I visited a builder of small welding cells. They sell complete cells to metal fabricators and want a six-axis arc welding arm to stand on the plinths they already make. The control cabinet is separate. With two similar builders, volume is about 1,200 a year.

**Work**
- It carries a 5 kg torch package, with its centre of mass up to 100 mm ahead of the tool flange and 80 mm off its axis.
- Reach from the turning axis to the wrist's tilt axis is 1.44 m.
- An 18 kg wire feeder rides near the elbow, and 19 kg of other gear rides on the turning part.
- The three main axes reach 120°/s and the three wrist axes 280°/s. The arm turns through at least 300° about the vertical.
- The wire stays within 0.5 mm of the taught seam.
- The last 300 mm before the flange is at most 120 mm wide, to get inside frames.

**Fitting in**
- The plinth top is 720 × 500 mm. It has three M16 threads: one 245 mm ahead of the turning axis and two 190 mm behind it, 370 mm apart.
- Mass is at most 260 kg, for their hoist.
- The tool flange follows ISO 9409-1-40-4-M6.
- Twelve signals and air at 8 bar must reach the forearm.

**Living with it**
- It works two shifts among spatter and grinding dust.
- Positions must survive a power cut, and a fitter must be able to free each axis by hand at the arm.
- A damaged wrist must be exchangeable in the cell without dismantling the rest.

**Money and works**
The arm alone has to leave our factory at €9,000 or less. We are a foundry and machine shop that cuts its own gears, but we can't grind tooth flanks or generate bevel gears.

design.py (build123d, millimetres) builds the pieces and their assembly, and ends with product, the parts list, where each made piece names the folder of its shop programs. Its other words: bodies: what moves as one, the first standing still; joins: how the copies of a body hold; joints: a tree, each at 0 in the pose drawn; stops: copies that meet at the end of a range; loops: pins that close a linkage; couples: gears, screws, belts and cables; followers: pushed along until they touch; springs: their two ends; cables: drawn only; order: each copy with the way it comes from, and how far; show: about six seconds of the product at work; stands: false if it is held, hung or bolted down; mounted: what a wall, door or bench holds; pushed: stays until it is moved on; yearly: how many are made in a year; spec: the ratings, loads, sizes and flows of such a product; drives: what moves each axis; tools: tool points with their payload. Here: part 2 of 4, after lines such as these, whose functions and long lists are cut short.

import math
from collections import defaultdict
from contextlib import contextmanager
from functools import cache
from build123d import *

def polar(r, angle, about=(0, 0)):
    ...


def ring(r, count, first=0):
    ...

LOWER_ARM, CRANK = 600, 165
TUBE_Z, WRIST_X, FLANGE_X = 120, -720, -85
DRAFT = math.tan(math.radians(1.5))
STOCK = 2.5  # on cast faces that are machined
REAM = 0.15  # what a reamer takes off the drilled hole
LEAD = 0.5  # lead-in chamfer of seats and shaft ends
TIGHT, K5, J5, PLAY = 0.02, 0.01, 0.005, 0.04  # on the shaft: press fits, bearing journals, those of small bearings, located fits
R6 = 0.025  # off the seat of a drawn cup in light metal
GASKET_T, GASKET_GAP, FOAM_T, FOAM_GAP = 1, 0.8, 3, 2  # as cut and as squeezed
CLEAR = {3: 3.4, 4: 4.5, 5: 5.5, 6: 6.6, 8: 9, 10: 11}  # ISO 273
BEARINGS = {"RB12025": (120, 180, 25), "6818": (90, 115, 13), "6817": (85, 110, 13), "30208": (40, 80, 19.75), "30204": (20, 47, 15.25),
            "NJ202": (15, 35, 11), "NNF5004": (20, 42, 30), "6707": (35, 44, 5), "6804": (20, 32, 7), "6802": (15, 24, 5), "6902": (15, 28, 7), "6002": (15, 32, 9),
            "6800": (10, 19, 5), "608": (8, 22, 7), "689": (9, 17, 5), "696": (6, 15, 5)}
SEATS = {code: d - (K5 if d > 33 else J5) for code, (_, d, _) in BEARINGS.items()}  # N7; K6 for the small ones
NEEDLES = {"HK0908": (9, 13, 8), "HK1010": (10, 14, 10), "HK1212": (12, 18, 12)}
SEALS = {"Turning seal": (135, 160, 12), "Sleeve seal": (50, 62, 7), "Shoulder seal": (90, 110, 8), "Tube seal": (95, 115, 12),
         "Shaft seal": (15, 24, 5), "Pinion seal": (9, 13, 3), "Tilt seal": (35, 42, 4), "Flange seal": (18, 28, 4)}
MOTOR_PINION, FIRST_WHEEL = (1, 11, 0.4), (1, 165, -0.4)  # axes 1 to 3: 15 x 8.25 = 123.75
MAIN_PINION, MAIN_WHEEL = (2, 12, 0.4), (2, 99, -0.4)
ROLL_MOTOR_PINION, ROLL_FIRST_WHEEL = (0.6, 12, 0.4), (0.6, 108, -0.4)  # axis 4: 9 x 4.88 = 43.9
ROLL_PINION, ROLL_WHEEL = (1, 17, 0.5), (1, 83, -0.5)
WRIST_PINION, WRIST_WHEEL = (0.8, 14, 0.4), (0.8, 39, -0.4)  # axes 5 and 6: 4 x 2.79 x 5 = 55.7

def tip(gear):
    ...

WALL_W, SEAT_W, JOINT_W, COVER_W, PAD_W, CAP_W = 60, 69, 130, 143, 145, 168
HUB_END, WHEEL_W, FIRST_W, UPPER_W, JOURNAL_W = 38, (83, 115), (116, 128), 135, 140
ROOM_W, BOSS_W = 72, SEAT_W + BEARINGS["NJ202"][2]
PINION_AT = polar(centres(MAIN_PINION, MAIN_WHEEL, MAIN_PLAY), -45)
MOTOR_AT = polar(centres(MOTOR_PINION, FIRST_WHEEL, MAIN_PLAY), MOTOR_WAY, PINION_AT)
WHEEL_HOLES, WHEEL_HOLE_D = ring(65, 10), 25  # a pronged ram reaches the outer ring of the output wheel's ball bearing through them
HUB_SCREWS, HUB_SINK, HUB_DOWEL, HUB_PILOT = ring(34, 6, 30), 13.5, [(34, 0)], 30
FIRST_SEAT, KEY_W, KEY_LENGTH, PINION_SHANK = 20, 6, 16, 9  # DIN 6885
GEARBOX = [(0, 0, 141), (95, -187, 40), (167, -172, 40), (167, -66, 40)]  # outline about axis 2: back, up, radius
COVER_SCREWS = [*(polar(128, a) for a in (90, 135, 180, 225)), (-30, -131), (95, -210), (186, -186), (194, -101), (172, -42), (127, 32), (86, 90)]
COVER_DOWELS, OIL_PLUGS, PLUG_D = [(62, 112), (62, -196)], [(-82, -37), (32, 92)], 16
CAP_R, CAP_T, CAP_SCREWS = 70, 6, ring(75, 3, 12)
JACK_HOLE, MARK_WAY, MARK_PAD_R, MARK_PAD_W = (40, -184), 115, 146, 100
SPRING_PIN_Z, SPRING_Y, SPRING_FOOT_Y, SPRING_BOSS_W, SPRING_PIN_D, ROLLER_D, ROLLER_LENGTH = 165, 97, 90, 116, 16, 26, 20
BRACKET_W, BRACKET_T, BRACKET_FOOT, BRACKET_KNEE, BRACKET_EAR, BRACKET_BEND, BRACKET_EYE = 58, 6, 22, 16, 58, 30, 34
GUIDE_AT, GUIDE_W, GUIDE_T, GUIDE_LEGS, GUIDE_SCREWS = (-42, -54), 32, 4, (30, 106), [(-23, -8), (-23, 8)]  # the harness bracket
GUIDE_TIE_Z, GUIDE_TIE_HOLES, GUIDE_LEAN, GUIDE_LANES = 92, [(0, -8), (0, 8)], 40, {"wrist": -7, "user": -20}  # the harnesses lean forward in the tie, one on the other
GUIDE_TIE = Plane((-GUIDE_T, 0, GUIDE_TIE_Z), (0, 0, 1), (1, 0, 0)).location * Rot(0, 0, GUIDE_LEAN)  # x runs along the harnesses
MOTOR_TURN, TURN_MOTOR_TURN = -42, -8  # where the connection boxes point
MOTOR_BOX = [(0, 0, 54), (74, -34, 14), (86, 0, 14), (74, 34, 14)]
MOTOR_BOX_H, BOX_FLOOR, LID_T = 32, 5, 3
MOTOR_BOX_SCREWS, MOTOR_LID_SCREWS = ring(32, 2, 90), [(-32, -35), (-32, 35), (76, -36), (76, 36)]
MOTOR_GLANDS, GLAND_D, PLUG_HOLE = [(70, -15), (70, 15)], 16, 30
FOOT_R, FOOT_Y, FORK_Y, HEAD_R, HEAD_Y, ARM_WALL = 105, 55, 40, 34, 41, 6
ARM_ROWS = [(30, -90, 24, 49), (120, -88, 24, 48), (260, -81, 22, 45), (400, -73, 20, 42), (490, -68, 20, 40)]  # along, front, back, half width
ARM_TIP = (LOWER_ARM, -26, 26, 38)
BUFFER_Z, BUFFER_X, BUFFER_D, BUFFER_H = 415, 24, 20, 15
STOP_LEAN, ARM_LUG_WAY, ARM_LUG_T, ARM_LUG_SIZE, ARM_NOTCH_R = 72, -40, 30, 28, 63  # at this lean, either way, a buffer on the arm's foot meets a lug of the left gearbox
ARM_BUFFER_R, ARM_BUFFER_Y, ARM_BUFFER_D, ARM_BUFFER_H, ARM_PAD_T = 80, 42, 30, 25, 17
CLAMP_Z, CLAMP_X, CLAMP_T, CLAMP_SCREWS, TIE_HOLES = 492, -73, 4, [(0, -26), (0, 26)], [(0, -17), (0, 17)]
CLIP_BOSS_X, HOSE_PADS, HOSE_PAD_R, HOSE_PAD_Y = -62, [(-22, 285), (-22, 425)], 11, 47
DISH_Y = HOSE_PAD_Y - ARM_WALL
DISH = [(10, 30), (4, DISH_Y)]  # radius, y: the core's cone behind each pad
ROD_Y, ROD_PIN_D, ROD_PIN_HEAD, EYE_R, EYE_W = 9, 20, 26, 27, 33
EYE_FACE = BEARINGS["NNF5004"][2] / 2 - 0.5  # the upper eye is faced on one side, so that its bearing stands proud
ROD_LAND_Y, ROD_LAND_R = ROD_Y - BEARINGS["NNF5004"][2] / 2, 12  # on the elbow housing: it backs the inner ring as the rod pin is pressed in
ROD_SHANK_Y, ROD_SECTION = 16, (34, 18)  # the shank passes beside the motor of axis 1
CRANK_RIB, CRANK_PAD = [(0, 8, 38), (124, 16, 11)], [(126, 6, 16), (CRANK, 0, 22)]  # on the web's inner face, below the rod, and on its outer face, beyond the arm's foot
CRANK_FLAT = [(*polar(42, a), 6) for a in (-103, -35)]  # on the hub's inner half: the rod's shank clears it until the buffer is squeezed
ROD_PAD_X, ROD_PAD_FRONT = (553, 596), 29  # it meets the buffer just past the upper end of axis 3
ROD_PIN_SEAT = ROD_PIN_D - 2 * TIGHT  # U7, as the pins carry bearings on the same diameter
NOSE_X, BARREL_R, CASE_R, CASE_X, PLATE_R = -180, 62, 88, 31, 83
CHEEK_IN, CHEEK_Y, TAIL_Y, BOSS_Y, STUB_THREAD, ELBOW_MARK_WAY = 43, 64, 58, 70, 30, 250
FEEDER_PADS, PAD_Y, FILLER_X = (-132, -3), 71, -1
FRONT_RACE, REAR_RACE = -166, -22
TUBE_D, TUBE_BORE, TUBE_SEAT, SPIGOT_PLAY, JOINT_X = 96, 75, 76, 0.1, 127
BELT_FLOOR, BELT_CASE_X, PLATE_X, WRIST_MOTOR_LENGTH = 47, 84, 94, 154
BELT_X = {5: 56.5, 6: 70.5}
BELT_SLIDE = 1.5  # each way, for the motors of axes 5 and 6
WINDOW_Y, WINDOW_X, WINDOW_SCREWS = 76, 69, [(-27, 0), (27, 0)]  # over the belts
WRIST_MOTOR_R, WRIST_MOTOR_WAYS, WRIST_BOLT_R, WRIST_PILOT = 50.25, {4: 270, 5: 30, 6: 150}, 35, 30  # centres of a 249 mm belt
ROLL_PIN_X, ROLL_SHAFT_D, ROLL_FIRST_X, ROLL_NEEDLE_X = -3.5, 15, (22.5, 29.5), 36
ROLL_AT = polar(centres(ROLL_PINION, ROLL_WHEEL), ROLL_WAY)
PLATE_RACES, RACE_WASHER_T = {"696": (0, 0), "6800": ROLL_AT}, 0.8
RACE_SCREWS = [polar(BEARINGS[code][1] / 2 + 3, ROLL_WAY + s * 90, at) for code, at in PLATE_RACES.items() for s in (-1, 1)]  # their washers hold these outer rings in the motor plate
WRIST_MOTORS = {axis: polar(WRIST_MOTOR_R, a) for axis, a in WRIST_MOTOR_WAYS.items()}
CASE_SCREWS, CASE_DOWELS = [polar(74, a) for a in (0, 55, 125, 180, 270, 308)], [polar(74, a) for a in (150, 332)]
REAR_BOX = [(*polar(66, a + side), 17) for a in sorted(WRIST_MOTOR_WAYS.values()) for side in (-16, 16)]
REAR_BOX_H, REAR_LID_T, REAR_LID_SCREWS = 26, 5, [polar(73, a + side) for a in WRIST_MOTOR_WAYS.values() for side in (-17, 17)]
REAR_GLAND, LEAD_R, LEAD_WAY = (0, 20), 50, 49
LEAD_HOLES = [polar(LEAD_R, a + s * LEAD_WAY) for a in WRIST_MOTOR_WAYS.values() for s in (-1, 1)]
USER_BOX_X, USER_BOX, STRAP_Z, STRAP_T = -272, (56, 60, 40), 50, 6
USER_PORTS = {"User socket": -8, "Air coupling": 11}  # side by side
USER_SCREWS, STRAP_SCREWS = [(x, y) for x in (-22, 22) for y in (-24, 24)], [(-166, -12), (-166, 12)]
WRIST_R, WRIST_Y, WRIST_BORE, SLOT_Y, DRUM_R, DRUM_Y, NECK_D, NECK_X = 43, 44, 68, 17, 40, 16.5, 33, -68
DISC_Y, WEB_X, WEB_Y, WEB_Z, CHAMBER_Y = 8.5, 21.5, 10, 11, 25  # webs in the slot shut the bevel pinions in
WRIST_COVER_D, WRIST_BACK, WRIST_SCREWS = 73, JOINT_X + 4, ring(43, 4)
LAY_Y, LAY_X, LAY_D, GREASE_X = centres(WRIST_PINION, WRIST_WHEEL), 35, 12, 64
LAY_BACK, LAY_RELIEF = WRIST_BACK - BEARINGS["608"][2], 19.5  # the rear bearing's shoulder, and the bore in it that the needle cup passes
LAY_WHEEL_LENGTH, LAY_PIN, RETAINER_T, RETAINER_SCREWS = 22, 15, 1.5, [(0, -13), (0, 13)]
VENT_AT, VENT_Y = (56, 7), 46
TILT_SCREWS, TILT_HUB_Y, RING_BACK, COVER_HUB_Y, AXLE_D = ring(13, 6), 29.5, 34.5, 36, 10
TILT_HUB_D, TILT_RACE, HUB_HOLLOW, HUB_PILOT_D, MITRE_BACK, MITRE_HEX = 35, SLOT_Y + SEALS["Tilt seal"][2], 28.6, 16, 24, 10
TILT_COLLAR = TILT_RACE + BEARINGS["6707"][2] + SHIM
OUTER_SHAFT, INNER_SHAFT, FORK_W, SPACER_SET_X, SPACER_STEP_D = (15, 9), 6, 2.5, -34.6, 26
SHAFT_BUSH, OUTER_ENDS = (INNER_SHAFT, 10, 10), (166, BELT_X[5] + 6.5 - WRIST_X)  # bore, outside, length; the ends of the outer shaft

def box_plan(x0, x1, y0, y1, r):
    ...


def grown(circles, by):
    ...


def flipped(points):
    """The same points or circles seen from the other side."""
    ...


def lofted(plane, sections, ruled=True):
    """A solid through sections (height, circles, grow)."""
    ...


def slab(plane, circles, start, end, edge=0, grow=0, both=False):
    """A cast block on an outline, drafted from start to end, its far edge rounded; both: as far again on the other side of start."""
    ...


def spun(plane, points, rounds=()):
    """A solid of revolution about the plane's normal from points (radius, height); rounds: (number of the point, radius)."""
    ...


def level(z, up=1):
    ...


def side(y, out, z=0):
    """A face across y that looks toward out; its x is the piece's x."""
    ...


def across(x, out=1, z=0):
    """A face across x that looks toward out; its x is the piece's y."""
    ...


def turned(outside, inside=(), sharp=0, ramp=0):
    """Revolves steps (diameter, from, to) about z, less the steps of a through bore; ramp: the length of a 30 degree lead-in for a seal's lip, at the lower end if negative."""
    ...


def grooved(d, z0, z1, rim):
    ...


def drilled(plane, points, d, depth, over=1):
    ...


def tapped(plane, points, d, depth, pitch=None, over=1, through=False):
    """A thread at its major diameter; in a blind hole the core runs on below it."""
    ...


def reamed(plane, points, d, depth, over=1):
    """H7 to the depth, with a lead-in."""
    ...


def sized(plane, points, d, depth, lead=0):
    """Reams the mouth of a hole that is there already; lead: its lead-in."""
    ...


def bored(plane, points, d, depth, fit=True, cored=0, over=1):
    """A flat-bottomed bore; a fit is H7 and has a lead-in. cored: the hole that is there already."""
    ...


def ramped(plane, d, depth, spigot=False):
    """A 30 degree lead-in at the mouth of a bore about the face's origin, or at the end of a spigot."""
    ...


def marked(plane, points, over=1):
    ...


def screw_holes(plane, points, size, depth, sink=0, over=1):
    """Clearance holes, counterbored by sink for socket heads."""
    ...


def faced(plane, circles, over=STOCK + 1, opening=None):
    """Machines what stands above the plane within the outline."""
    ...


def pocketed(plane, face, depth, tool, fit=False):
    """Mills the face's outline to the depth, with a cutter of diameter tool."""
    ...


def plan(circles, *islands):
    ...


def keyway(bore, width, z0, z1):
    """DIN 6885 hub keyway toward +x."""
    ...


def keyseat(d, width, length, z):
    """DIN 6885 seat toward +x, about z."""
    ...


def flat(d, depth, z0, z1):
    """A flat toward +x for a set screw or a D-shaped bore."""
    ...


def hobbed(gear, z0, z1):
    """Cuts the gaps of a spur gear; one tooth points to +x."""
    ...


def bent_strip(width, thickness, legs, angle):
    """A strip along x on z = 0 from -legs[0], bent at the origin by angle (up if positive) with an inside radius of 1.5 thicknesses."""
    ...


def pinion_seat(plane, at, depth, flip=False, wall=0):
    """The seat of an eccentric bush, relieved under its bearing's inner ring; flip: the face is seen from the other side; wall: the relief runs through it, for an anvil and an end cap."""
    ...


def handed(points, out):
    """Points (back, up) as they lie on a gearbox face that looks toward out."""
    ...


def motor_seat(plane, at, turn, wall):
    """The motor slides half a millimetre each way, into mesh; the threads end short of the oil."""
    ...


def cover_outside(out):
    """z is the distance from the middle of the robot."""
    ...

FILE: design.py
@cache
def cover_room(out):
    """Recesses on the inside."""
    with BuildPart() as room:
        add(slab(Plane.XY, handed([(0, 0, 108), (55, -110, 62), (110, -50, 50)], out), JOINT_W - STOCK - 1, COVER_W - 9, edge=2))
        add(slab(Plane.XY, handed([(28, -138, 20)], out), JOINT_W, COVER_W + 6, edge=4))
        for x, y, r in handed([(0, 0, 54), (*PINION_AT, 29), (*MOTOR_AT, 64)], out):
            add(slab(Plane.XY, [(x, y, r)], COVER_W, JOINT_W - STOCK - 2), mode=Mode.SUBTRACT)
        add(slab(Plane.XY, [(0, 0, 37.5)], JOINT_W - STOCK - 1, CAP_W + STOCK + 1))
    return room.part


def gearbox_cover(out):
    with BuildPart() as cover:
        add(cover_outside(out))
        add(cover_room(out), mode=Mode.SUBTRACT)
        inside, on = level(JOINT_W, -1), lambda points: handed(points, out)
        faced(inside, flipped(on(grown(GEARBOX, 3))))
        pinion_seat(inside, on([PINION_AT])[0], UPPER_W + BEARINGS["NJ202"][2] - JOINT_W, flip=True)
        bored(inside, [(0, 0)], SEATS["30208"], CAP_W + STOCK + 1 - JOINT_W, cored=72)
        reamed(inside, flipped(on(COVER_DOWELS)), 8, 15)
        faced(level(CAP_W), [(0, 0, 88)])
        ramped(level(CAP_W), SEATS["30208"], 2)  # for the bearing and the O-ring
        pocketed(level(PAD_W + STOCK + 1), plan(on([(*polar(52, MOTOR_TURN + 45 + 90 * k, MOTOR_AT), 13) for k in range(4)])), STOCK + 1, 20)
        motor_seat(level(PAD_W), on([MOTOR_AT])[0], -out * MOTOR_TURN, PAD_W - JOINT_W)
        tapped(level(CAP_W), on(CAP_SCREWS), 5, 12)
        bored(level(CAP_W - 1), on([PINION_AT]), 48, 1.5, fit=False)
        tapped(level(COVER_W), on([JACK_HOLE]), 8, COVER_W - JOINT_W, through=True)  # to jack the cover off its dowels
        bored(level(COVER_W), on(COVER_SCREWS), 22, 2, fit=False, over=2)
        drilled(level(COVER_W - 2), on(COVER_SCREWS), CLEAR[8], 13)
        bored(level(COVER_W + 4), on(OIL_PLUGS), 24, 1, fit=False, over=3)
        tapped(level(COVER_W + 3), on(OIL_PLUGS), PLUG_D, 14, 1.5, through=True)
    return cover.part


def make_left_gearbox_cover():
    return gearbox_cover(-1)


def make_right_gearbox_cover():
    return gearbox_cover(1)


def make_bearing_cap():
    with BuildPart() as cap:
        with BuildSketch():
            Circle(CAP_R)
            with PolarLocations(math.hypot(*CAP_SCREWS[0]) - 4, 3):
                SlotOverall(24, 16)
            with PolarLocations(math.hypot(*CAP_SCREWS[0]), 3):
                Circle(CLEAR[5] / 2, mode=Mode.SUBTRACT)
        extrude(amount=CAP_T)
    return cap.part


def make_preload_disc():
    """Faced to length, it sets the preload of the output wheel's bearings; with an O-ring 76 x 2 it shuts the bore."""
    length = CAP_W - JOURNAL_W - BEARINGS["30208"][2]
    with BuildPart() as preload:
        turned([(80 - PLAY, 0, length)])
        grooved(76.8, 2.8, 5.5, 41)
        pocketed(level(0, -1), plan([(0, 0, 34)]), 1, 20)  # clear of the cone and the journal
    return preload.part


def make_output_wheel():
    with BuildPart() as wheel:
        turned([(HUB_PILOT - PLAY, HUB_END - 6, HUB_END), (90 + K5, HUB_END, SEAT_W + 13), (98, SEAT_W + 13, WHEEL_W[0]), (tip(MAIN_WHEEL), *WHEEL_W),
                (46, WHEEL_W[1], JOURNAL_W), (40 + K5, JOURNAL_W, JOURNAL_W + 19)], sharp=tip(MAIN_WHEEL))
        screw_holes(level(WHEEL_W[1]), HUB_SCREWS, 10, WHEEL_W[1] - HUB_END, sink=HUB_SINK)
        drilled(level(WHEEL_W[1]), WHEEL_HOLES, WHEEL_HOLE_D, WHEEL_W[1] - WHEEL_W[0] + 1)
        reamed(level(HUB_END, -1), HUB_DOWEL, 10, 14)
        hobbed(MAIN_WHEEL, *WHEEL_W)
    return wheel.part


def make_pinion_shaft():
    start = BOSS_W + 1.5
    with BuildPart() as shaft:
        turned([(15 + K5, SEAT_W, BOSS_W), (FIRST_SEAT, BOSS_W, start), (tip(MAIN_PINION), start, FIRST_W[0]), (FIRST_SEAT + 2 * TIGHT, FIRST_W[0], UPPER_W), (15 + K5, UPPER_W, UPPER_W + 11)],
               sharp=tip(MAIN_PINION))
        keyseat(FIRST_SEAT, KEY_W, KEY_LENGTH, (FIRST_W[0] + UPPER_W) / 2)
        hobbed(MAIN_PINION, start, FIRST_W[0])
    return shaft.part


def make_first_wheel():
    """Its press fit alone carries the peak torque, so the key never knocks."""
    end = UPPER_W - 1
    with BuildPart() as wheel:
        turned([(tip(FIRST_WHEEL), *FIRST_W), (34, FIRST_W[1], end)], [(FIRST_SEAT, FIRST_W[0], end)], sharp=tip(FIRST_WHEEL))
        drilled(level(FIRST_W[1]), ring(50, 8, 22.5), 25, FIRST_W[1] - FIRST_W[0] + 1)
        keyway(FIRST_SEAT, KEY_W, FIRST_W[0], end)
        hobbed(FIRST_WHEEL, *FIRST_W)
    return wheel.part


PINION_PIN_W = PAD_W - 8.5


def make_motor_pinion():
    """Its shank slides into the motor's shaft with retaining compound, and is pinned."""
    teeth = (FIRST_W[0] - 0.5, FIRST_W[1] + 1.5)
    with BuildPart() as pinion:
        turned([(tip(MOTOR_PINION), *teeth), (PINION_SHANK - TIGHT, teeth[1], PAD_W + 12)], sharp=tip(MOTOR_PINION))
        reamed(across(PINION_SHANK / 2, 1, PINION_PIN_W), [(0, 0)], 3, PINION_SHANK + 1)
        hobbed(MOTOR_PINION, *teeth)
    return pinion.part


def cup_casting(circles, height, screws):
    with BuildPart() as room:
        add(slab(Plane.XY, circles, height + 2.5, BOX_FLOOR, edge=3, grow=-4))
        for x, y in screws:
            add(slab(Plane.XY, [(x, y, 7), (1.25 * x, 1.25 * y, 13)], BOX_FLOOR - 1, height + 3), mode=Mode.SUBTRACT)
    return slab(Plane.XY, circles, -1.5, height + 1.5, grow=DRAFT * (height + 3)) - room.part


def cup(circles, height, screws):
    """A cast connection box, faced on both sides and tapped for its lid."""
    add(cup_casting(circles, height, screws))
    faced(level(height), grown(circles, 3), 2.5)
    tapped(level(height), screws, 4, 10)
    faced(level(0, -1), flipped(grown(circles, 3)), 2.5)


def make_motor_box():
    with BuildPart() as box:
        cup(MOTOR_BOX, MOTOR_BOX_H, MOTOR_LID_SCREWS)
        bored(level(0, -1), [(0, 0)], 46, BOX_FLOOR + 1)
        drilled(level(0, -1), MOTOR_BOX_SCREWS, CLEAR[5], BOX_FLOOR + 1)
        tapped(level(0, -1), MOTOR_GLANDS, GLAND_D, BOX_FLOOR, 1.5, through=True)
    return box.part


def lid(circles, holes, thickness=LID_T):
    with BuildSketch() as blank:
        add(plan(circles))
        for x, y, d in holes:
            with Locations((x, y)):
                Circle(d / 2, mode=Mode.SUBTRACT)
    extrude(blank.sketch, thickness)


def make_motor_lid():
    with BuildPart() as motor_lid:
        lid(MOTOR_BOX, [(x, y, CLEAR[4]) for x, y in MOTOR_LID_SCREWS] + [(0, 0, PLUG_HOLE)])
    return motor_lid.part


def rim_gasket(circles, screws):
    """It lies on the rim of a connection box and on the bosses of its screws."""
    with BuildSketch() as blank:
        add(plan(grown(circles, -4)))
        for x, y in screws:
            add(plan([(x, y, 7), (1.25 * x, 1.25 * y, 13)]), mode=Mode.SUBTRACT)
    with BuildSketch() as rim:
        add(plan(circles))
        add(blank.sketch, mode=Mode.SUBTRACT)
        with Locations(*screws):
            Circle(CLEAR[4] / 2, mode=Mode.SUBTRACT)
    extrude(rim.sketch, GASKET_T)


def make_motor_gasket():
    with BuildPart() as gasket:
        rim_gasket(MOTOR_BOX, MOTOR_LID_SCREWS)
    return gasket.part


def make_lifting_bracket():
    """x runs up; the foot stands on the gearbox cover's rim, which keeps it from turning."""
    with BuildPart() as bracket:
        bent_strip(BRACKET_W, BRACKET_T, (BRACKET_FOOT + BRACKET_KNEE, BRACKET_EAR), BRACKET_BEND)
        drilled(level(BRACKET_T), [(-BRACKET_KNEE, 0)], CLEAR[10], BRACKET_T + 1)
        with Locations(Rot(0, -BRACKET_BEND, 0) * Pos(BRACKET_EAR - 27, 0, 0)):
            Cylinder(BRACKET_EYE / 2, 3 * BRACKET_T, mode=Mode.SUBTRACT)
    return bracket.part


def make_harness_bracket():
    """It stands beside the left gearbox, and holds both harnesses clear of the crank pin's path."""
    with BuildPart() as bracket:
        bent_strip(GUIDE_W, GUIDE_T, GUIDE_LEGS, 90)
        for face, points, d in ((Plane.XY, GUIDE_SCREWS, CLEAR[5]), (GUIDE_TIE, GUIDE_TIE_HOLES, 5)):
            with Locations(face), Locations(*points):
                Cylinder(d / 2, 3 * GUIDE_T, mode=Mode.SUBTRACT)
    return bracket.part


def make_spring_pin():
    end, collar = (SPRING_FOOT_Y + s * (ROLLER_LENGTH / 2 + 0.3) for s in (-1, 1))
    with BuildPart() as pin:
        turned([(SPRING_PIN_D - PLAY, end, collar), (24, collar, SPRING_BOSS_W), (SPRING_PIN_D + TIGHT, SPRING_BOSS_W, JOINT_W - 0.5)])
        tapped(level(JOINT_W - 0.5), [(0, 0)], 10, 16)
        tapped(level(end, -1), [(0, 0)], 8, 16)
    return pin.part


def make_spring_roller():
    """Greased bronze pivot that the spring's eye lies in."""
    with BuildPart() as roller:
        turned([(ROLLER_D + 6, -ROLLER_LENGTH / 2, ROLLER_LENGTH / 2)], [(SPRING_PIN_D, -ROLLER_LENGTH / 2, ROLLER_LENGTH / 2)])
        grooved(ROLLER_D, -4, 4, ROLLER_D)
    return roller.part


# ======== Lower arm, crank and rod ========
def arm_section(front, back, half, r=15):
    """Rounded, and widest at the parting, y = 0."""
    lean = DRAFT * half * 1.3
    return [(front + r + lean, r - half, r), (back - r - lean, r - half, r), (back - r, 0, r), (back - r - lean, half - r, r), (front + r + lean, half - r, r), (front + r, 0, r)]


def arm_shell(grow):
    *_, last = ARM_ROWS
    with BuildPart() as shell:
        add(lofted(Plane.XY, [(z, arm_section(*row), grow) for z, *row in ARM_ROWS], ruled=False))
        add(lofted(Plane.XY, [(last[0], arm_section(*last[1:]), grow), (ARM_TIP[0] + 7 * grow, arm_section(*ARM_TIP[1:]), grow)]))
    return shell.part


def by_seat(s, outward=0, behind=0):
    """A point (x, z) beside the seat of the buffer that ends the arm's lean backward (s = 1) or forward (-1)."""
    ray = ARM_LUG_WAY + s * STOP_LEAN
    return polar(ARM_LUG_T / 2 + ARM_BUFFER_H + behind, ray + s * 90, polar(ARM_BUFFER_R + outward, ray))


def buffer_seat(s):
    (x, z), (u, v) = by_seat(s), by_seat(s, 0, -1)
    return Plane((x, -ARM_BUFFER_Y, z), (v - z, 0, x - u), (u - x, -DRAFT, v - z))

@cache
def arm_notch():
    """The stop lug's way round the hub, from one buffer's seat to the other."""
    with BuildPart() as notch:
        with BuildSketch(side(-ARM_BUFFER_Y, -1)) as sector:
            Polygon(by_seat(-1, -40), by_seat(-1, 30), polar(FOOT_R, ARM_LUG_WAY), by_seat(1, 30, -60), by_seat(1, 30), by_seat(1, -40), align=None)
            Circle(ARM_NOTCH_R, mode=Mode.SUBTRACT)
            fillet(sector.vertices(), 8)
        for out in (-1, 1):
            extrude(sector.sketch, out * (ARM_BUFFER_D / 2 + 1), taper=-out * math.degrees(math.atan(DRAFT)))
    return notch.part


@cache
def arm_outside():
    foot = [(0, 0, FOOT_R), (*polar(FOOT_R - 8, 222), 8), (0, -4, 68), (*polar(FOOT_R - 20, 48), 20)]
    with BuildPart() as arm:
        add(arm_shell(0))
        add(slab(Plane.XZ, foot, 0, FOOT_Y - 2, edge=4, both=True))
        add(slab(Plane.XZ, [(0, 0, 66)], 0, FOOT_Y + STOCK, edge=2, both=True))
        add(slab(Plane.XZ, [(0, LOWER_ARM, HEAD_R)], 0, HEAD_Y + STOCK, edge=2, both=True))
        add(slab(Plane.XZ, box_plan(CLAMP_X - 2, -52, CLAMP_Z - 11, CLAMP_Z + 11, 5), 0, 43, edge=3, both=True))  # pad of the cable clamp
        add(slab(Plane.XZ, [(CLIP_BOSS_X, CLAMP_Z, 8)], 0, 47, edge=2, both=True))
        add(slab(Plane.XZ, box_plan(5, BUFFER_X + 0.2, BUFFER_Z - 14, BUFFER_Z + 14, 5), 0, 32, edge=3, both=True))
        for x, z in HOSE_PADS:  # pads for hose clips
            add(slab(Plane.XZ, [(x, z, HOSE_PAD_R)], 0, HOSE_PAD_Y, edge=2, both=True))
        add(arm_notch(), mode=Mode.SUBTRACT)
    return arm.part


@cache
def arm_room():
    """The hollow, the fork that the crank swings in, and the cable windows under the head."""
    with BuildPart() as room:
        add(arm_shell(-ARM_WALL))
        add(slab(Plane.XZ, [(0, 0, FOOT_R - 8), (125, -110, 10), (125, 138, 10), (0, 138, 10)], 0, FORK_Y + 0.5, edge=4, both=True))
        add(slab(Plane.XZ, box_plan(-115, 70, 512, 562, 12), 0, 25, edge=8, both=True))
        for x, z in HOSE_PADS:  # the wall is dished behind each pad
            add(spun(Plane.XZ.shift_origin((x, 0, z)), [(0, -DISH_Y), *flipped(DISH), *DISH, (0, DISH_Y)]))
        add(slab(Plane.XZ, [(0, 0, 50)], FORK_Y + 2, 20, edge=4), mode=Mode.SUBTRACT)  # boss for the output wheel's screws
        for s in (-1, 1):  # pads of the buffers
            pad = [(*by_seat(s, u, t), 4) for u, t in ((-11, 0), (24, 0), (24, ARM_PAD_T - 4), (-11, ARM_PAD_T - 4))[::s]]
            add(slab(Plane.XZ, pad, FORK_Y + 2, ARM_BUFFER_Y - ARM_BUFFER_D / 2, edge=2) - arm_notch(), mode=Mode.SUBTRACT)
        add(slab(Plane.XZ, box_plan(CLAMP_X - 8, -56, CLAMP_Z - 10, CLAMP_Z + 10, 4), 0, 44, both=True), mode=Mode.SUBTRACT)
    return room.part


def make_lower_arm():
    with BuildPart() as arm:
        add(arm_outside())
        add(arm_room(), mode=Mode.SUBTRACT)
        drive, free = side(-FOOT_Y, -1), side(FOOT_Y, 1)
        for out, face in ((-1, drive), (1, free)):
            faced(face, [(0, 0, 70)])
            head = side(out * HEAD_Y, out, LOWER_ARM)
            faced(head, [(0, 0, HEAD_R + 2)])
            bored(head, [(0, 0)], SEATS["30204"], 15)
            bored(head.offset(-15), [(0, 0)], 38, 27, fit=False, over=0)
            pocketed(side(out * 44, out), plan(handed(box_plan(CLAMP_X - 40, CLAMP_X, CLAMP_Z - 22, CLAMP_Z + 22, 9), out)), 44.5, 16)  # seat of the cable clamp
            tapped(side(out * 47, out), handed([(CLIP_BOSS_X, CLAMP_Z)], out), 6, 9)  # for a hose clip
            marked(side(out * 47.5, out), handed([polar(MARK_PAD_R + 14, MARK_WAY)], out))
            marked(side(out * 39, out, LOWER_ARM), handed([polar(62, ELBOW_MARK_WAY)], out))
        bored(drive, [(0, 0)], 92, FOOT_Y - HUB_END, fit=False)
        hub = side(-HUB_END, -1)
        bored(hub, [(0, 0)], HUB_PILOT, 20)
        tapped(hub, HUB_SCREWS, 10, 19, through=True)
        reamed(hub, HUB_DOWEL, 10, 12)
        for s in (-1, 1):
            tapped(buffer_seat(s), [(0, 0)], 8, 11)
        bored(free, [(0, 0)], SEATS["6818"], BEARINGS["6818"][2])  # third arm bearing, round the crank's drive
        bored(free.offset(-BEARINGS["6818"][2]), [(0, 0)], 106, 4, fit=False, over=0)
        clamp, buffer = Plane((CLAMP_X, 0, CLAMP_Z), (0, 0, 1), (-1, 0, 0)), Plane((BUFFER_X, 0, BUFFER_Z), (0, 0, 1), (1, 0, 0))
        tapped(clamp, CLAMP_SCREWS, 5, 10)
        drilled(clamp, TIE_HOLES, 5, 19)
        tapped(buffer, [(0, -ROD_SHANK_Y)], 6, 12, through=True)
    return arm.part


def make_cable_clamp():
    """A tie through its holes draws both harnesses against the inside of the arm."""
    with BuildPart() as clamp:
        lid(box_plan(-10, 10, -38, 38, 3), [(x, y, CLEAR[5]) for x, y in CLAMP_SCREWS] + [(x, y, 5) for x, y in TIE_HOLES], CLAMP_T)
    return clamp.part


CRANK_BOSS, CRANK_TOP = ROD_Y + BEARINGS["NNF5004"][2] / 2, HUB_END + 16


@cache
def crank_outside():
    """z is the distance from the middle of the robot; the parting lies in the web."""
    parting, hub = HUB_END - 6, [(0, 0, 48)]
    with BuildPart() as crank:
        add(slab(Plane.XY, [(0, 0, 36), (CRANK, 0, 21)], parting, HUB_END - 1, edge=2, both=True))
        for circles, end in ((hub + CRANK_FLAT, 16), (hub, HUB_END + STOCK), (CRANK_RIB, 17), (CRANK_PAD[1:], ROD_Y + EYE_W / 2 + 1.5), (CRANK_PAD, CRANK_TOP)):
            add(slab(Plane.XY, circles, parting, end, edge=2))
        add(slab(Plane.XY, [(CRANK, 0, 13.5)], parting, CRANK_BOSS - STOCK))
    return crank.part


def make_crank():
    with BuildPart() as crank:
        add(crank_outside())
        faced(level(HUB_END), [(0, 0, 50)])
        bored(level(HUB_END), [(0, 0)], HUB_PILOT, 24)
        tapped(level(HUB_END), HUB_SCREWS, 10, 22, through=True)
        reamed(level(HUB_END), HUB_DOWEL, 10, 12)
        faced(level(CRANK_BOSS, -1), [(CRANK, 0, 15)])
        reamed(level(CRANK_BOSS, -1), [(CRANK, 0)], ROD_PIN_SEAT, CRANK_TOP + 1 - CRANK_BOSS)
    return crank.part


@cache
def rod_outside():
    """z runs toward the robot's left, from the middle of the eyes; the parting lies in the shank."""
    parting = ROD_Y - ROD_SHANK_Y
    with BuildPart() as rod:
        add(slab(Plane.XY, [(x, 0, ROD_SECTION[0] / 2) for x in (0, LOWER_ARM)], parting, parting + ROD_SECTION[1] / 2, edge=6, both=True))
        add(slab(Plane.XY, box_plan(*ROD_PAD_X, 4, ROD_PAD_FRONT, 4), parting, parting + ROD_SECTION[1] / 2, edge=2, both=True))
        for x in (0, LOWER_ARM):
            for up in (-1, 1):
                add(slab(Plane.XY, [(x, 0, EYE_R)], parting, up * EYE_W / 2, edge=2))
    return rod.part


def make_parallel_rod():
    with BuildPart() as rod:
        add(rod_outside())
        eyes, (_, d, width) = [(0, 0), (LOWER_ARM, 0)], BEARINGS["NNF5004"]
        bored(level(EYE_W / 2), eyes[1:], 2 * EYE_R + 2, EYE_W / 2 - EYE_FACE, fit=False)
        for eye, face in zip(eyes, (EYE_W / 2, EYE_FACE)):
            bored(level(face), [eye], SEATS["NNF5004"], face + width / 2)
        bored(level(-width / 2), eyes, d - 6, (EYE_W - width) / 2 + 1, fit=False, over=0)
    return rod.part


def make_crank_pin():
    foot = ROD_Y - BEARINGS["NNF5004"][2] / 2
    with BuildPart() as pin:
        turned([(44, foot - 8, foot - 5), (ROD_PIN_HEAD, foot - 5, foot), (ROD_PIN_D + K5, foot, HUB_END + 12)])
    return pin.part


def make_rod_pin():
    shoulder = ROD_Y + BEARINGS["NNF5004"][2] / 2
    with BuildPart() as pin:
        turned([(ROD_PIN_D + K5, -30, shoulder), (ROD_PIN_HEAD + 2 * TIGHT, shoulder, TAIL_Y)])
        tapped(level(TAIL_Y), [(0, 0)], 8, 14)  # for a puller
    return pin.part


# ======== Elbow housing and axis 4 ========
TUBE_AXIS = across(0, 1, TUBE_Z)


@cache
def elbow_outside():
    back = CASE_X + STOCK
    barrel = [(0, NOSE_X - 6), (66, NOSE_X - 6), (67, NOSE_X + 18), (BARREL_R, NOSE_X + 24), (BARREL_R, 6), (CASE_R + 3, 15), (CASE_R + 3, back + 4), (0, back + 4)]
    with BuildPart() as elbow:
        add(spun(TUBE_AXIS, barrel, [(2, 4), (4, 8), (5, 6)]))
        add(slab(Plane.XZ, box_plan(NOSE_X - 4, back + 2, 0, 2 * TUBE_Z, 5), 0, 100, both=True), mode=Mode.INTERSECT)
        add(slab(Plane.XZ, [(-108, 66, 12), (-4, -2, 52), (16, 62, 12)], 0, CHEEK_Y, edge=7, both=True))
        add(slab(Plane.XZ, [(0, -14, 40), (80, -18, 40), (CRANK, -3, 28), (60, 8, 18)], 0, TAIL_Y, edge=4, both=True))
        add(slab(Plane.XZ, [(20, 0, 15), (CRANK - 34, 1, 9)], 0, TAIL_Y + 4, edge=4, both=True))  # rib along the tail
        add(slab(Plane.XZ, [(FEEDER_PADS[0], TUBE_Z - 18, 8), (-104, 60, 9)], 0, CHEEK_Y + 2, edge=5, both=True))  # and from the cheek up to the front pad
        add(slab(Plane.XZ, [(0, 0, 40)], 0, BOSS_Y + STOCK, edge=3, both=True))
        add(slab(Plane.XZ, [(-6, 80, 16), (12, 80, 16)], 0, 56, edge=5, both=True))  # round the pinion of axis 4
        for x in FEEDER_PADS:
            add(slab(Plane.XZ, [(x, TUBE_Z - 14, 12), (x, TUBE_Z + 6, 12)], 0, PAD_Y + 1.5, edge=2, both=True))
        add(slab(Plane.XZ, box_plan(-26, 22, TUBE_Z + 40, TUBE_Z + 84, 6), 0, 24, edge=4, both=True))  # oil filler
        add(slab(Plane.XZ, box_plan(NOSE_X + 3, NOSE_X + 26, STRAP_Z - 1.5, STRAP_Z + 22, 3), 0, 22, edge=2, both=True))
    return elbow.part


@cache
def elbow_rooms():
    """The tube's bore with the gear chamber, and the fork."""
    with BuildPart() as bore:
        add(spun(TUBE_AXIS, [(0, NOSE_X - 42), (51, NOSE_X - 40), (51, -6), (55, -2), (55, 14), (63, 18), (64, CASE_X + 45), (0, CASE_X + 47)]))
    with BuildPart() as fork:
        add(slab(Plane.XZ, box_plan(-160, 6, -90, 46, 10), 0, CHEEK_IN + 0.3, edge=5, both=True))
        add(slab(Plane.XZ, box_plan(-20, 240, -90, 27.5, 10), 0, CHEEK_IN + 0.3, edge=2, both=True))
        add(slab(Plane.XZ, box_plan(CASE_X + STOCK + 1.5, 220, -60, 52, 4), 0, CHEEK_IN + 0.3, edge=2, both=True))
        add(slab(Plane.XZ, [(0, 0, HEAD_R + 4)], 0, CHEEK_IN + 0.3, edge=2, both=True))
        add(slab(side(0, 1), [(CRANK, 0, 20)], -CHEEK_IN - 2, ROD_Y - EYE_W / 2 - 2, edge=2), mode=Mode.SUBTRACT)
        add(slab(side(0, 1), [(CRANK, 0, ROD_LAND_R)], ROD_Y - EYE_W / 2 - 3, ROD_LAND_Y + STOCK), mode=Mode.SUBTRACT)
    return bore.part, fork.part


def make_elbow_housing():
    with BuildPart() as elbow:
        add(elbow_outside())
        add(list(elbow_rooms()), mode=Mode.SUBTRACT)
        nose, case = across(NOSE_X, -1, TUBE_Z), across(CASE_X, 1, TUBE_Z)
        faced(nose, [(0, 0, 70)], 5)
        marked(nose, [(-62, 0)])
        bored(nose, [(0, 0)], SEALS["Tube seal"][1], 12, cored=100)
        bored(nose.offset(-12), [(0, 0)], SEATS["6817"], FRONT_RACE + BEARINGS["6817"][2] - NOSE_X - 12, cored=100)
        faced(case, [(0, 0, CASE_R + 6)], 8)
        bored(case, [(0, 0)], 114, CASE_X + 9, fit=False, cored=100)
        bored(across(-9, 1, TUBE_Z), [(0, 0)], SEATS["6817"], -9 - REAR_RACE, cored=100)
        bored(case, [ROLL_AT], 68, 11, fit=False)
        bored(case.offset(-11), [ROLL_AT], 24, CASE_X - 12, fit=False, over=0)
        tapped(case, CASE_SCREWS, 5, 11)
        reamed(case, CASE_DOWELS, 5, 8)
        for out in (-1, 1):
            faced(side(out * BOSS_Y, out), [(0, 0, 42)])
            tapped(side(out * BOSS_Y, out), [(0, 0)], STUB_THREAD, BOSS_Y - CHEEK_IN + 1, 1.5, through=True)
            marked(side(out * CHEEK_Y, out), handed([polar(45, ELBOW_MARK_WAY)], out))
            for x, depth in zip(FEEDER_PADS, (12, 8)):  # for the wire feeder; the rear hole ends short of the oil
                bored(side(out * (PAD_Y + 1.5), out), handed([(x, TUBE_Z)], out), 16, 1.5, fit=False)
                tapped(side(out * PAD_Y, out), handed([(x, TUBE_Z)], out), 8, depth)
        bored(side(TAIL_Y, 1), [(CRANK, 0)], ROD_PIN_HEAD, TAIL_Y - CHEEK_IN + 2)
        bored(side(ROD_LAND_Y + STOCK, 1), [(CRANK, 0)], ROD_PIN_HEAD - 0.5, STOCK, fit=False)
        drilled(side(ROD_LAND_Y, 1), [(CRANK, 0)], ROD_PIN_D + 0.5, 3)  # the land is clear of the pin
        drilled(boss := side(ROD_Y - EYE_W / 2 - 2, 1), [(CRANK, 0)], 19.8, 25)
        sized(boss, [(CRANK, 0)], ROD_PIN_SEAT, 24)
        faced(level(STRAP_Z, -1), box_plan(NOSE_X - 2, NOSE_X + 28, -24, 24, 6.5), 2.5)
        tapped(level(STRAP_Z, -1), STRAP_SCREWS, 5, 8)
        bored(level(TUBE_Z + 84), [(FILLER_X, 0)], 23, 1, fit=False)
        tapped(level(TUBE_Z + 83), [(FILLER_X, 0)], PLUG_D, 27, 1.5, through=True)
    return elbow.part


CONE_Y = HEAD_Y + 0.25
STUB_SHOULDER = CONE_Y + 0.3  # a sealing ring lies between


def make_elbow_stub():
    """Screwed in until the taper roller bearing is preloaded, then locked by its nut."""
    race, end = STUB_SHOULDER, SPRING_Y + ROLLER_LENGTH / 2 + 0.3
    with BuildPart() as stub:
        turned([(20 + K5, race - 15, race), (26, race, race + 4), (STUB_THREAD, race + 4, BOSS_Y + 9), (24, BOSS_Y + 9, end - ROLLER_LENGTH - 0.6), (SPRING_PIN_D - PLAY, end - ROLLER_LENGTH - 0.6, end)])
        tapped(level(end), [(0, 0)], 8, 16)
        for out in (-1, 1):  # spanner flats
            pocketed(Plane((out * 12, 0, 0), (0, 0, 1), (out, 0, 0)), plan(box_plan(BOSS_Y + 9.5, end - ROLLER_LENGTH + 3, -14, 14, 2.5)), 1.5, 4)
    return stub.part


def make_arm_tube():
    front = WRIST_X + JOINT_X
    with BuildPart() as tube:
        turned([(TUBE_D, front, NOSE_X - 2), (SEALS["Tube seal"][0], NOSE_X - 2, FRONT_RACE), (85 + K5, FRONT_RACE, -9), (84, -9, 0)],
               [(TUBE_SEAT, front, front + 46), (TUBE_BORE, front + 46, -20), (TUBE_SEAT, -20, 0)])
        grooved(82.4, -9, -7, 43)  # relief of the M84 x 1 thread
        tapped(level(front, -1), WRIST_SCREWS, 5, 12)
        reamed(level(front, -1), [polar(43, 45)], 4, 7)
        marked(across(TUBE_D / 2, 1, NOSE_X - 6), [(0, 0)])
        pocketed(Plane((42.5, 0, 0), (0, 0, 1), (1, 0, 0)), plan([(x, 0, 2.5 + TIGHT) for x in (ROLL_PIN_X, 4)]), 5.5, 4, fit=True)  # for the roll wheel's pin
    return tube.part


def make_tube_nut():
    with BuildPart() as nut:
        turned([(96, 0, 8)], [(84, 0, 8)])
        drilled(level(8), ring(45, 4, 45), 3, 4)  # for a pin spanner
        tapped(across(48, 1, 4), [(0, 0)], 4, 6.5, through=True)  # its locking screw is reached through the oil filler
    return nut.part


def make_roll_wheel():
    with BuildPart() as wheel:
        turned([(TUBE_SEAT + 2 * TIGHT, -18, 0), (79, 0, 4), (tip(ROLL_WHEEL), 4, 18)], [(62, -18, 5), (20, 5, 7.5), (SEATS["6802"], 7.5, 18)], sharp=tip(ROLL_WHEEL))
        reamed(across(TUBE_SEAT / 2, 1, ROLL_PIN_X), [(0, 0)], 5, 8)
        hobbed(ROLL_WHEEL, 4, 18)
    return wheel.part


def make_roll_pinion_shaft():
    """Its journals slide into their bearings, with retaining compound."""
    wheel = ROLL_FIRST_X[0]
    with BuildPart() as shaft:
        turned([(tip(ROLL_PINION), 3, wheel), (ROLL_SHAFT_D + TIGHT, wheel, CASE_X), (ROLL_SHAFT_D - TIGHT, CASE_X, BELT_FLOOR + 1), (12.5, BELT_FLOOR + 1, BELT_CASE_X),
                (10 - TIGHT, BELT_CASE_X, BELT_CASE_X + 5)], sharp=tip(ROLL_PINION))
        keyseat(ROLL_SHAFT_D, 3, 8, (wheel + CASE_X) / 2)
        hobbed(ROLL_PINION, 3, wheel)
    return shaft.part


def make_roll_first_wheel():
    start, end = ROLL_FIRST_X
    with BuildPart() as wheel:
        turned([(tip(ROLL_FIRST_WHEEL), start, end), (21, end, CASE_X)], [(ROLL_SHAFT_D, start, CASE_X)], sharp=tip(ROLL_FIRST_WHEEL))
        keyway(ROLL_SHAFT_D, 3, start, CASE_X)
        hobbed(ROLL_FIRST_WHEEL, start, end)
    return wheel.part


def make_roll_motor_pinion():
    """It runs in a needle bearing just behind its teeth."""
    start, end = ROLL_FIRST_X[0] - 0.5, ROLL_FIRST_X[1] + 0.5
    with BuildPart() as pinion:
        turned([(tip(ROLL_MOTOR_PINION), start, end), (9 - TIGHT, end, BELT_FLOOR + 1), (15, BELT_FLOOR + 1, 74)], sharp=tip(ROLL_MOTOR_PINION))
        grooved(6, end, ROLL_NEEDLE_X, 6)
        reamed(level(74), [(0, 0)], 8, 22.5)
        tapped(across(7.5, 1, 66), [(0, 0)], 4, 4.5, through=True)
        hobbed(ROLL_MOTOR_PINION, start, end)
    return pinion.part


@cache
def belt_case_outside():
    return spun(Plane.XY, [(0, CASE_X - STOCK), (CASE_R + 0.5, CASE_X - STOCK), (CASE_R, CASE_X + 20), (PLATE_R + 0.8, CASE_X + 27), (PLATE_R, BELT_CASE_X + STOCK), (0, BELT_CASE_X + STOCK)], [(2, 8), (3, 8)])


@cache
def belt_case_room():
    return slab(Plane.XY, [(0, 0, 68)], BELT_CASE_X + STOCK + 1, BELT_FLOOR, edge=4)


def make_belt_case():
    """Its floor closes the oil chamber of axis 4; the belts run dry behind it, and are hooked on and tried through the window."""
    with BuildPart() as case:
        add(belt_case_outside())
        add(belt_case_room(), mode=Mode.SUBTRACT)
        front, floor, window, through = level(CASE_X, -1), level(BELT_FLOOR), side(WINDOW_Y, 1, WINDOW_X), BELT_FLOOR - CASE_X + 1
        faced(front, [(0, 0, CASE_R + 3)])
        reamed(front, flipped(CASE_DOWELS), 5, 8)
        bored(front, flipped([ROLL_AT]), SEATS["6002"], BEARINGS["6002"][2])
        faced(level(BELT_CASE_X), [(0, 0, CASE_R + 3)])
        bored(floor, [(0, 0)], SEALS["Shaft seal"][1], 6)
        drilled(floor.offset(-6), [(0, 0)], 20, through - 6)
        bored(floor, [ROLL_AT], SEALS["Shaft seal"][1], through - BEARINGS["6002"][2])
        bored(floor, [WRIST_MOTORS[4]], NEEDLES["HK0908"][1] - R6, BELT_FLOOR - ROLL_NEEDLE_X)
        drilled(level(ROLL_NEEDLE_X), [WRIST_MOTORS[4]], 11, ROLL_NEEDLE_X - CASE_X + 1)
        drilled(level(BELT_CASE_X), CASE_SCREWS, CLEAR[5], BELT_CASE_X - CASE_X + 1)
        reamed(level(BELT_CASE_X), CASE_DOWELS, 5, 8)
        pocketed(window.offset(12), plan(box_plan(-42, 42, -24, 16, 6.5)), 12, 12)
        pocketed(window, plan(box_plan(-20, 20, -10, 10, 6.5)), 13, 12)
        tapped(window, WINDOW_SCREWS, 4, 8)
    return case.part


def make_belt_lid():
    with BuildPart() as belt_lid:
        lid(box_plan(-33, 33, -14.5, 14.5, 5), [(x, y, CLEAR[4]) for x, y in WINDOW_SCREWS])
    return belt_lid.part


def wrist_bolts(axis):
    return [polar(WRIST_BOLT_R, WRIST_MOTOR_WAYS[axis] + 45 + 90 * k, WRIST_MOTORS[axis]) for k in range(4)]


def make_motor_plate():
    thick = PLATE_X - BELT_CASE_X
    with BuildPart() as plate:
        turned([(2 * PLATE_R, BELT_CASE_X, PLATE_X)])
        front, back = level(BELT_CASE_X, -1), level(PLATE_X)
        for code, at in PLATE_RACES.items():
            _, d, width = BEARINGS[code]
            bored(front, flipped([at]), SEATS[code], width)
            bored(front.offset(-width), flipped([at]), d - 4, 1, fit=False, over=0)
        tapped(front, flipped(RACE_SCREWS), 3, 6)
        reamed(front, flipped(CASE_DOWELS), 5, thick + 1)
        bored(back, [WRIST_MOTORS[4]], WRIST_PILOT, thick + 1)
        bored(back, [WRIST_MOTORS[axis] for axis in BELT_X], WRIST_PILOT + 2 * BELT_SLIDE + 0.2, thick + 1, fit=False)  # these motors slide on their slots, to tighten the belts
        tapped(back, [p for axis in WRIST_MOTORS for p in wrist_bolts(axis)], 4, thick, through=True)
        screw_holes(back, CASE_SCREWS, 5, thick, sink=5.5)
    return plate.part


def rear_box_screws(axes=WRIST_MOTORS):
    return [polar(21, WRIST_MOTOR_WAYS[axis] + s, WRIST_MOTORS[axis]) for axis in axes for s in (-90, 90)]


def make_rear_box():
    with BuildPart() as box:
        cup(REAR_BOX, REAR_BOX_H, REAR_LID_SCREWS)
        bored(level(0, -1), flipped([WRIST_MOTORS[4]]), 28, BOX_FLOOR + 1)
        bored(level(0, -1), flipped([WRIST_MOTORS[axis] for axis in BELT_X]), 28.5 + 2 * BELT_SLIDE, BOX_FLOOR + 1, fit=False)
        drilled(level(0, -1), flipped(rear_box_screws([4])), CLEAR[4], BOX_FLOOR + 1)
        for axis in BELT_X:  # slots, as these motors slide
            for point in rear_box_screws([axis]):
                pocketed(level(0, -1), plan(flipped([(*polar(s * BELT_SLIDE, WRIST_MOTOR_WAYS[axis], point), CLEAR[4] / 2) for s in (-1, 1)])), BOX_FLOOR + 0.5, 4)
        tapped(level(0, -1), flipped(LEAD_HOLES), 12, BOX_FLOOR, 1, through=True)
    return box.part


def make_rear_lid():
    with BuildPart() as rear_lid:
        lid(REAR_BOX, [(x, y, CLEAR[4]) for x, y in REAR_LID_SCREWS], REAR_LID_T)
        tapped(level(REAR_LID_T), [REAR_GLAND], 20, REAR_LID_T, 1.5, through=True)
    return rear_lid.part


def make_rear_gasket():
    with BuildPart() as gasket:
        rim_gasket(REAR_BOX, REAR_LID_SCREWS)
    return gasket.part


def make_user_strap():
    """Carries the user box and is its lid."""
    with BuildPart() as strap:
        x, (length, width, _) = USER_BOX_X, USER_BOX
        lid([(x - length / 2 + 5, 5 - width / 2, 5), (x + length / 2 - 5, 5 - width / 2, 5), (-161, -15, 5), (-161, 15, 5), (x + length / 2 - 5, width / 2 - 5, 5), (x - length / 2 + 5, width / 2 - 5, 5)],
            [(x + u, v, CLEAR[4]) for u, v in USER_SCREWS] + [(u, v, CLEAR[5]) for u, v in STRAP_SCREWS], STRAP_T)
    return strap.part


USER_PLAN = box_plan(-USER_BOX[0] / 2, USER_BOX[0] / 2, -USER_BOX[1] / 2, USER_BOX[1] / 2, 8)


def make_user_box():
    length, _, height = USER_BOX
    with BuildPart() as box:
        cup(USER_PLAN, height, USER_SCREWS)
        for out, point, d, pitch in ((1, (0, 0), 20, 1.5), (-1, (USER_PORTS["User socket"], 0), GLAND_D, 1.5), (-1, (USER_PORTS["Air coupling"], 0), 10, 1)):  # gland, user socket and air coupling
            bored(across(out * (length / 2 + 1), out, 22), [point], 1.5 * d, 1, fit=False)
            tapped(across(out * length / 2, out, 22), [point], d, 5, pitch, through=True)
    return box.part


# ======== Axes 5 and 6; z of the shafts and their gears is measured back from axis 5 ========
REAR = -WRIST_X  # axis 3, seen from axis 5


def make_outer_shaft():
    """A bush in each end carries the inner shaft, beside its pinion and its pulley."""
    with BuildPart() as shaft:
        turned([(OUTER_SHAFT[0] + J5, *OUTER_ENDS)], [(OUTER_SHAFT[1], *OUTER_ENDS)])
        for z, up in zip(OUTER_ENDS, (-1, 1)):
            reamed(level(z, up), [(0, 0)], *SHAFT_BUSH[1:])
        flat(OUTER_SHAFT[0], 0.8, REAR + BELT_X[5] - 7, REAR + BELT_X[5] + 10)
    return shaft.part


def make_inner_shaft():
    """Its forked end plugs onto the flange pinion's pin, so that the wrist draws off as a unit."""
    with BuildPart() as shaft:
        turned([(INNER_SHAFT - TIGHT, WRIST_BACK - 5, REAR + BELT_CASE_X + 5)])
        flat(INNER_SHAFT, 0.5, REAR + BELT_X[6] - 7, REAR + PLATE_X)
        pocketed(Plane((INNER_SHAFT / 2, 0, WRIST_BACK), (0, 0, 1), (1, 0, 0)), plan([(x, 0, FORK_W / 2) for x in (-8, -1.5)]), INNER_SHAFT + 0.2, 2, fit=True)
    return shaft.part


def make_tilt_pinion():
    start, end = 142.5, 152
    with BuildPart() as pinion:
        turned([(tip(WRIST_PINION), start, end), (20 + J5, end, 171), (23, 171, 184)], sharp=tip(WRIST_PINION))
        grooved(9.6, end, 162, 11)
        drilled(level(start, -1), [(0, 0)], INNER_SHAFT + 0.5, 25)
        bored(level(184), [(0, 0)], OUTER_SHAFT[0] - TIGHT, 18)
        hobbed(WRIST_PINION, start, end)
    return pinion.part


def make_flange_pinion():
    end = 142
    with BuildPart() as pinion:
        turned([(9 + K5, WRIST_BACK - 5, WRIST_BACK), (tip(WRIST_PINION), WRIST_BACK, end)], sharp=tip(WRIST_PINION))
        reamed(level(end), [(0, 0)], INNER_SHAFT, 17)
        reamed(across(4.5, 1, WRIST_BACK - 2.5), [(0, 0)], FORK_W, 10)
        hobbed(WRIST_PINION, WRIST_BACK, end)
    return pinion.part


def make_shaft_carrier():
    """Its bearing slides in, with retaining compound; the seat closes on the ring as the carrier is pressed into the tube."""
    with BuildPart() as carrier:
        turned([(TUBE_SEAT + 4 * TIGHT, 161, JOINT_X + 46)], [(28, 161, 164), (BEARINGS["6804"][1] + PLAY, 164, JOINT_X + 46)])
    return carrier.part


def make_wrist_wheel():
    end = LAY_WHEEL_LENGTH
    with BuildPart() as wheel:
        turned([(11.5, 0, 2), (tip(WRIST_WHEEL), 2, 10), (14, 10, end - 2), (11.5, end - 2, end)], sharp=tip(WRIST_WHEEL))
        reamed(level(end), [(0, 0)], 8, end + 1)
        reamed(across(7, 1, LAY_PIN), [(0, 0)], 3, 15)
        hobbed(WRIST_WHEEL, 2, 10)
    return wheel.part


def make_bearing_plate():
    """Holds the three bearings in the back of the wrist housing."""
    with BuildPart() as plate:
        lid([(-LAY_Y, 0, 12), (*RETAINER_SCREWS[0], 5), (LAY_Y, 0, 12), (*RETAINER_SCREWS[1], 5)],
            [(-LAY_Y, 0, 16), (0, 0, 14.5), (LAY_Y, 0, 16), *((x, y, CLEAR[3]) for x, y in RETAINER_SCREWS)], RETAINER_T)
    return plate.part

@cache
def wrist_outside():
    end = WRIST_BACK + STOCK
    with BuildPart() as wrist:
        add(spun(across(0), [(0, 0), (WRIST_R - 3, 0), (TUBE_D / 2 - 1, 52), (TUBE_D / 2, 90), (TUBE_D / 2, JOINT_X + STOCK), (TUBE_SEAT / 2 + 3, JOINT_X + STOCK + 0.5), (TUBE_SEAT / 2 + 2.5, end + 2), (0, end + 2)], [(2, 120)]))
        add(slab(Plane.XZ, box_plan(-20, end + 1, -60, 60, 5), 0, 60, both=True), mode=Mode.INTERSECT)
        add(spun(Plane.XZ, [(0, -WRIST_Y - 2), (WRIST_COVER_D / 2, -WRIST_Y - 2), (WRIST_R - 1, -30), (WRIST_R, 0), (WRIST_R - 1, 30), (WRIST_COVER_D / 2, WRIST_Y + 2), (0, WRIST_Y + 2)], [(2, 40), (4, 40)]))
    return wrist.part


@cache
def wrist_room():
    """The slot that the tilt body swings in, as cast; it is narrow between the webs, and runs on as a dry pocket that keeps the walls even."""
    back = DRUM_R + 1.5
    with BuildPart() as room:
        add(slab(Plane.XZ, box_plan(-75, back, -80, 80, 8), 0, WEB_Y - 2, edge=2, both=True))
        add(slab(Plane.XZ, box_plan(20, 110, -26, 26, 10), 0, 6.5, edge=3, both=True))
        for x, low, high in ((WEB_X - 2, -80, 80), (back, WEB_Z + 2, 80), (back, -80, -WEB_Z - 2)):
            add(slab(Plane.XZ, box_plan(-75, x, low, high, 8), 0, SLOT_Y - 2, edge=2, both=True))
    return room.part


def make_wrist_housing():
    """Each cheek holds a closed grease chamber: a lip seal toward the slot, a bearing, a bevel wheel and the cover."""
    with BuildPart() as wrist:
        add(wrist_outside())
        add(wrist_room(), mode=Mode.SUBTRACT)
        for out in (-1, 1):
            face, floor = side(out * WRIST_Y, out), side(out * CHAMBER_Y, out)
            faced(face, [(0, 0, WRIST_COVER_D / 2 + 2.5)], 3)
            bored(face, [(0, 0)], WRIST_BORE, WRIST_Y - CHAMBER_Y)
            bored(floor, [(0, 0)], SEATS["6707"], CHAMBER_Y - TILT_RACE)
            bored(side(out * TILT_RACE, out), [(0, 0)], SEALS["Tilt seal"][1], TILT_RACE - WEB_Y + 0.5)
            tapped(side(out * VENT_Y, out), handed([VENT_AT], out), 4, 7, over=2)  # vent, opened for greasing
            drilled(side(out * (VENT_Y - 8), out), handed([VENT_AT], out), 3, 15, over=0)
        back = across(WRIST_BACK)
        faced(back, [(0, 0, TUBE_D / 2)], 4)
        pocketed(back, plan([(0, 0, 56)], (0, 0, (TUBE_SEAT - SPIGOT_PLAY) / 2)), WRIST_BACK - JOINT_X, 16, fit=True)
        shafts, (_, cup_d, cup_w) = [(-LAY_Y, 0), (LAY_Y, 0)], NEEDLES["HK1212"]
        bored(back, shafts, SEATS["608"], BEARINGS["608"][2])
        bored(across(LAY_BACK), shafts, LAY_RELIEF, LAY_BACK - LAY_X - cup_w - 1, fit=False, over=0)
        bored(across(LAY_X + cup_w + 1), shafts, cup_d - REAM, LAY_X + cup_w + 1 - 23.7, fit=False, over=0)
        sized(across(LAY_X + cup_w + 1), shafts, cup_d - K5, LAY_X + cup_w + 1 - 25, LEAD)  # N7, for the drawn cup HK1212
        bored(back, [(0, 0)], SEATS["689"], BEARINGS["689"][2])
        drilled(back.offset(-5), [(0, 0)], 14, 6)
        tapped(back, RETAINER_SCREWS, 3, 7)
        reamed(across(JOINT_X), [polar(43, -45)], 4, 7)
        drilled(across(JOINT_X), WRIST_SCREWS, CLEAR[5], 14)
        for up in (-1, 1):
            pocketed(level(up * 50, up), plan(box_plan(-56, DRUM_R + 3.5, -SLOT_Y, SLOT_Y, 6.5)), 50 - WEB_Z, 12)
            for x, y in ((WEB_X, SLOT_Y), (DRUM_R + 3.5, WEB_Y)):
                pocketed(level(up * WEB_Z, up), plan(box_plan(-56, x, -y, y, 6.5)), WEB_Z + 0.5, 12)
        for x, y in WRIST_SCREWS:  # pockets for the screw heads
            out = Vector(0, x, y).normalized()
            pocketed(Plane(out * 49, (1, 0, 0), out), plan(box_plan(74, JOINT_X - 10, -7.5, 7.5, 3.2)), 11.5, 6)
        marked(level(36.5), [(0, -SLOT_Y - 4)], 8)
        for out in (-1, 1):  # grease holes of the two chambers
            bored(level(-48, -1), [(GREASE_X, out * LAY_Y)], 14, 14, fit=False)
            tapped(level(-34, -1), [(GREASE_X, out * LAY_Y)], 6, 27, through=True)
    return wrist.part


@cache
def tilt_outside():
    """The drum has its full width in front and round the hub; elsewhere it passes between the webs."""
    with BuildPart() as tilt:
        add(slab(Plane.XZ, [(0, 0, DRUM_R)], 0, DRUM_Y - 0.5, both=True))
        add(slab(Plane.XZ, [(-18, -8, 2), (-18, 8, 2), (-34, 27, 2), (-50, 0, 2), (-34, -27, 2)], 0, DRUM_Y + 1, both=True), mode=Mode.INTERSECT)
        add(slab(Plane.XZ, [(0, 0, DRUM_R)], 0, DISC_Y, both=True))
        add(slab(Plane.XZ, [(0, 0, 20.4)], 0, DRUM_Y + 1.5, both=True))
        add(slab(Plane.XZ, box_plan(SPACER_SET_X - 5, -25, 10, 20, 2), 0, 6, both=True))  # for the set screw
        add(spun(across(0, -1), [(0, 0), (NECK_D / 2, 0), (NECK_D / 2, 1.5 - NECK_X), (0, 2 - NECK_X)]))
    return tilt.part


def make_tilt_body():
    with BuildPart() as tilt:
        add(tilt_outside())
        for out in (-1, 1):
            faced(side(out * DRUM_Y, out), [(0, 0, 22)], 2.5)
        bored(side(-DRUM_Y, -1), [(0, 0)], TILT_HUB_D - TIGHT, 2 * DRUM_Y + 0.5)
        nose = across(NECK_X, -1)
        faced(nose, [(0, 0, NECK_D / 2 + 1)], 2.5)
        bored(nose, [(0, 0)], SEATS["6902"], -8 - NECK_X)
        bored(level(29), [(SPACER_SET_X, 0)], 7, 10, fit=False)
        tapped(level(19), [(SPACER_SET_X, 0)], 4, 5.5, through=True)
        marked(level(NECK_D / 2), [(NECK_X + 4, 0)])
        reamed(level(DRUM_R), [(0, 0)], 6, DRUM_R - 15)  # the pin's end is the calibration mark
    return tilt.part


def make_tilt_hub():
    """One sleeve through the tilt body and both bearings of axis 5; the tilt wheel is screwed to its flange, and the mitres mesh inside it."""
    with BuildPart() as hub:
        turned([(TILT_HUB_D + J5, -TILT_HUB_Y - 0.5, TILT_COLLAR), (38, TILT_COLLAR, TILT_HUB_Y), (HUB_PILOT_D - TIGHT, TILT_HUB_Y, RING_BACK - 1)],
               [(HUB_HOLLOW, -TILT_HUB_Y - 0.5, 14.5), (13, 14.5, RING_BACK - 1)])
        grooved(33, -TILT_COLLAR - 1.6, -TILT_COLLAR, 18)  # DIN 471
        tapped(level(TILT_HUB_Y), TILT_SCREWS, 4, 10)
        bored(across(-TILT_HUB_D / 2, -1), [(0, 0)], 28.2, 15, fit=False)
        reamed(side(TILT_HUB_D / 2, 1), [(0, 0)], 6, 5)
    return hub.part


def make_tilt_axle():
    """Ties the two covers together, and carries the idler gears on their needles."""
    with BuildPart() as axle:
        turned([(AXLE_D - TIGHT, -41, -8.7), (11.5, -8.7, COVER_HUB_Y), (AXLE_D - TIGHT, COVER_HUB_Y, 41)], sharp=11.5)
        for up in (-1, 1):
            tapped(level(up * 41, up), [(0, 0)], 5, 10)
    return axle.part


def make_wrist_cover():
    with BuildPart() as cover:
        turned([(18, COVER_HUB_Y, 38), (WRIST_BORE - PLAY, 38, WRIST_Y), (WRIST_COVER_D, WRIST_Y, WRIST_Y + 3), (32, WRIST_Y + 3, WRIST_Y + 4.5)])
        bored(level(COVER_HUB_Y, -1), [(0, 0)], AXLE_D, 41 - COVER_HUB_Y)
        screw_holes(level(WRIST_Y + 4.5), [(0, 0)], 5, 8, sink=4.5)
    return cover.part
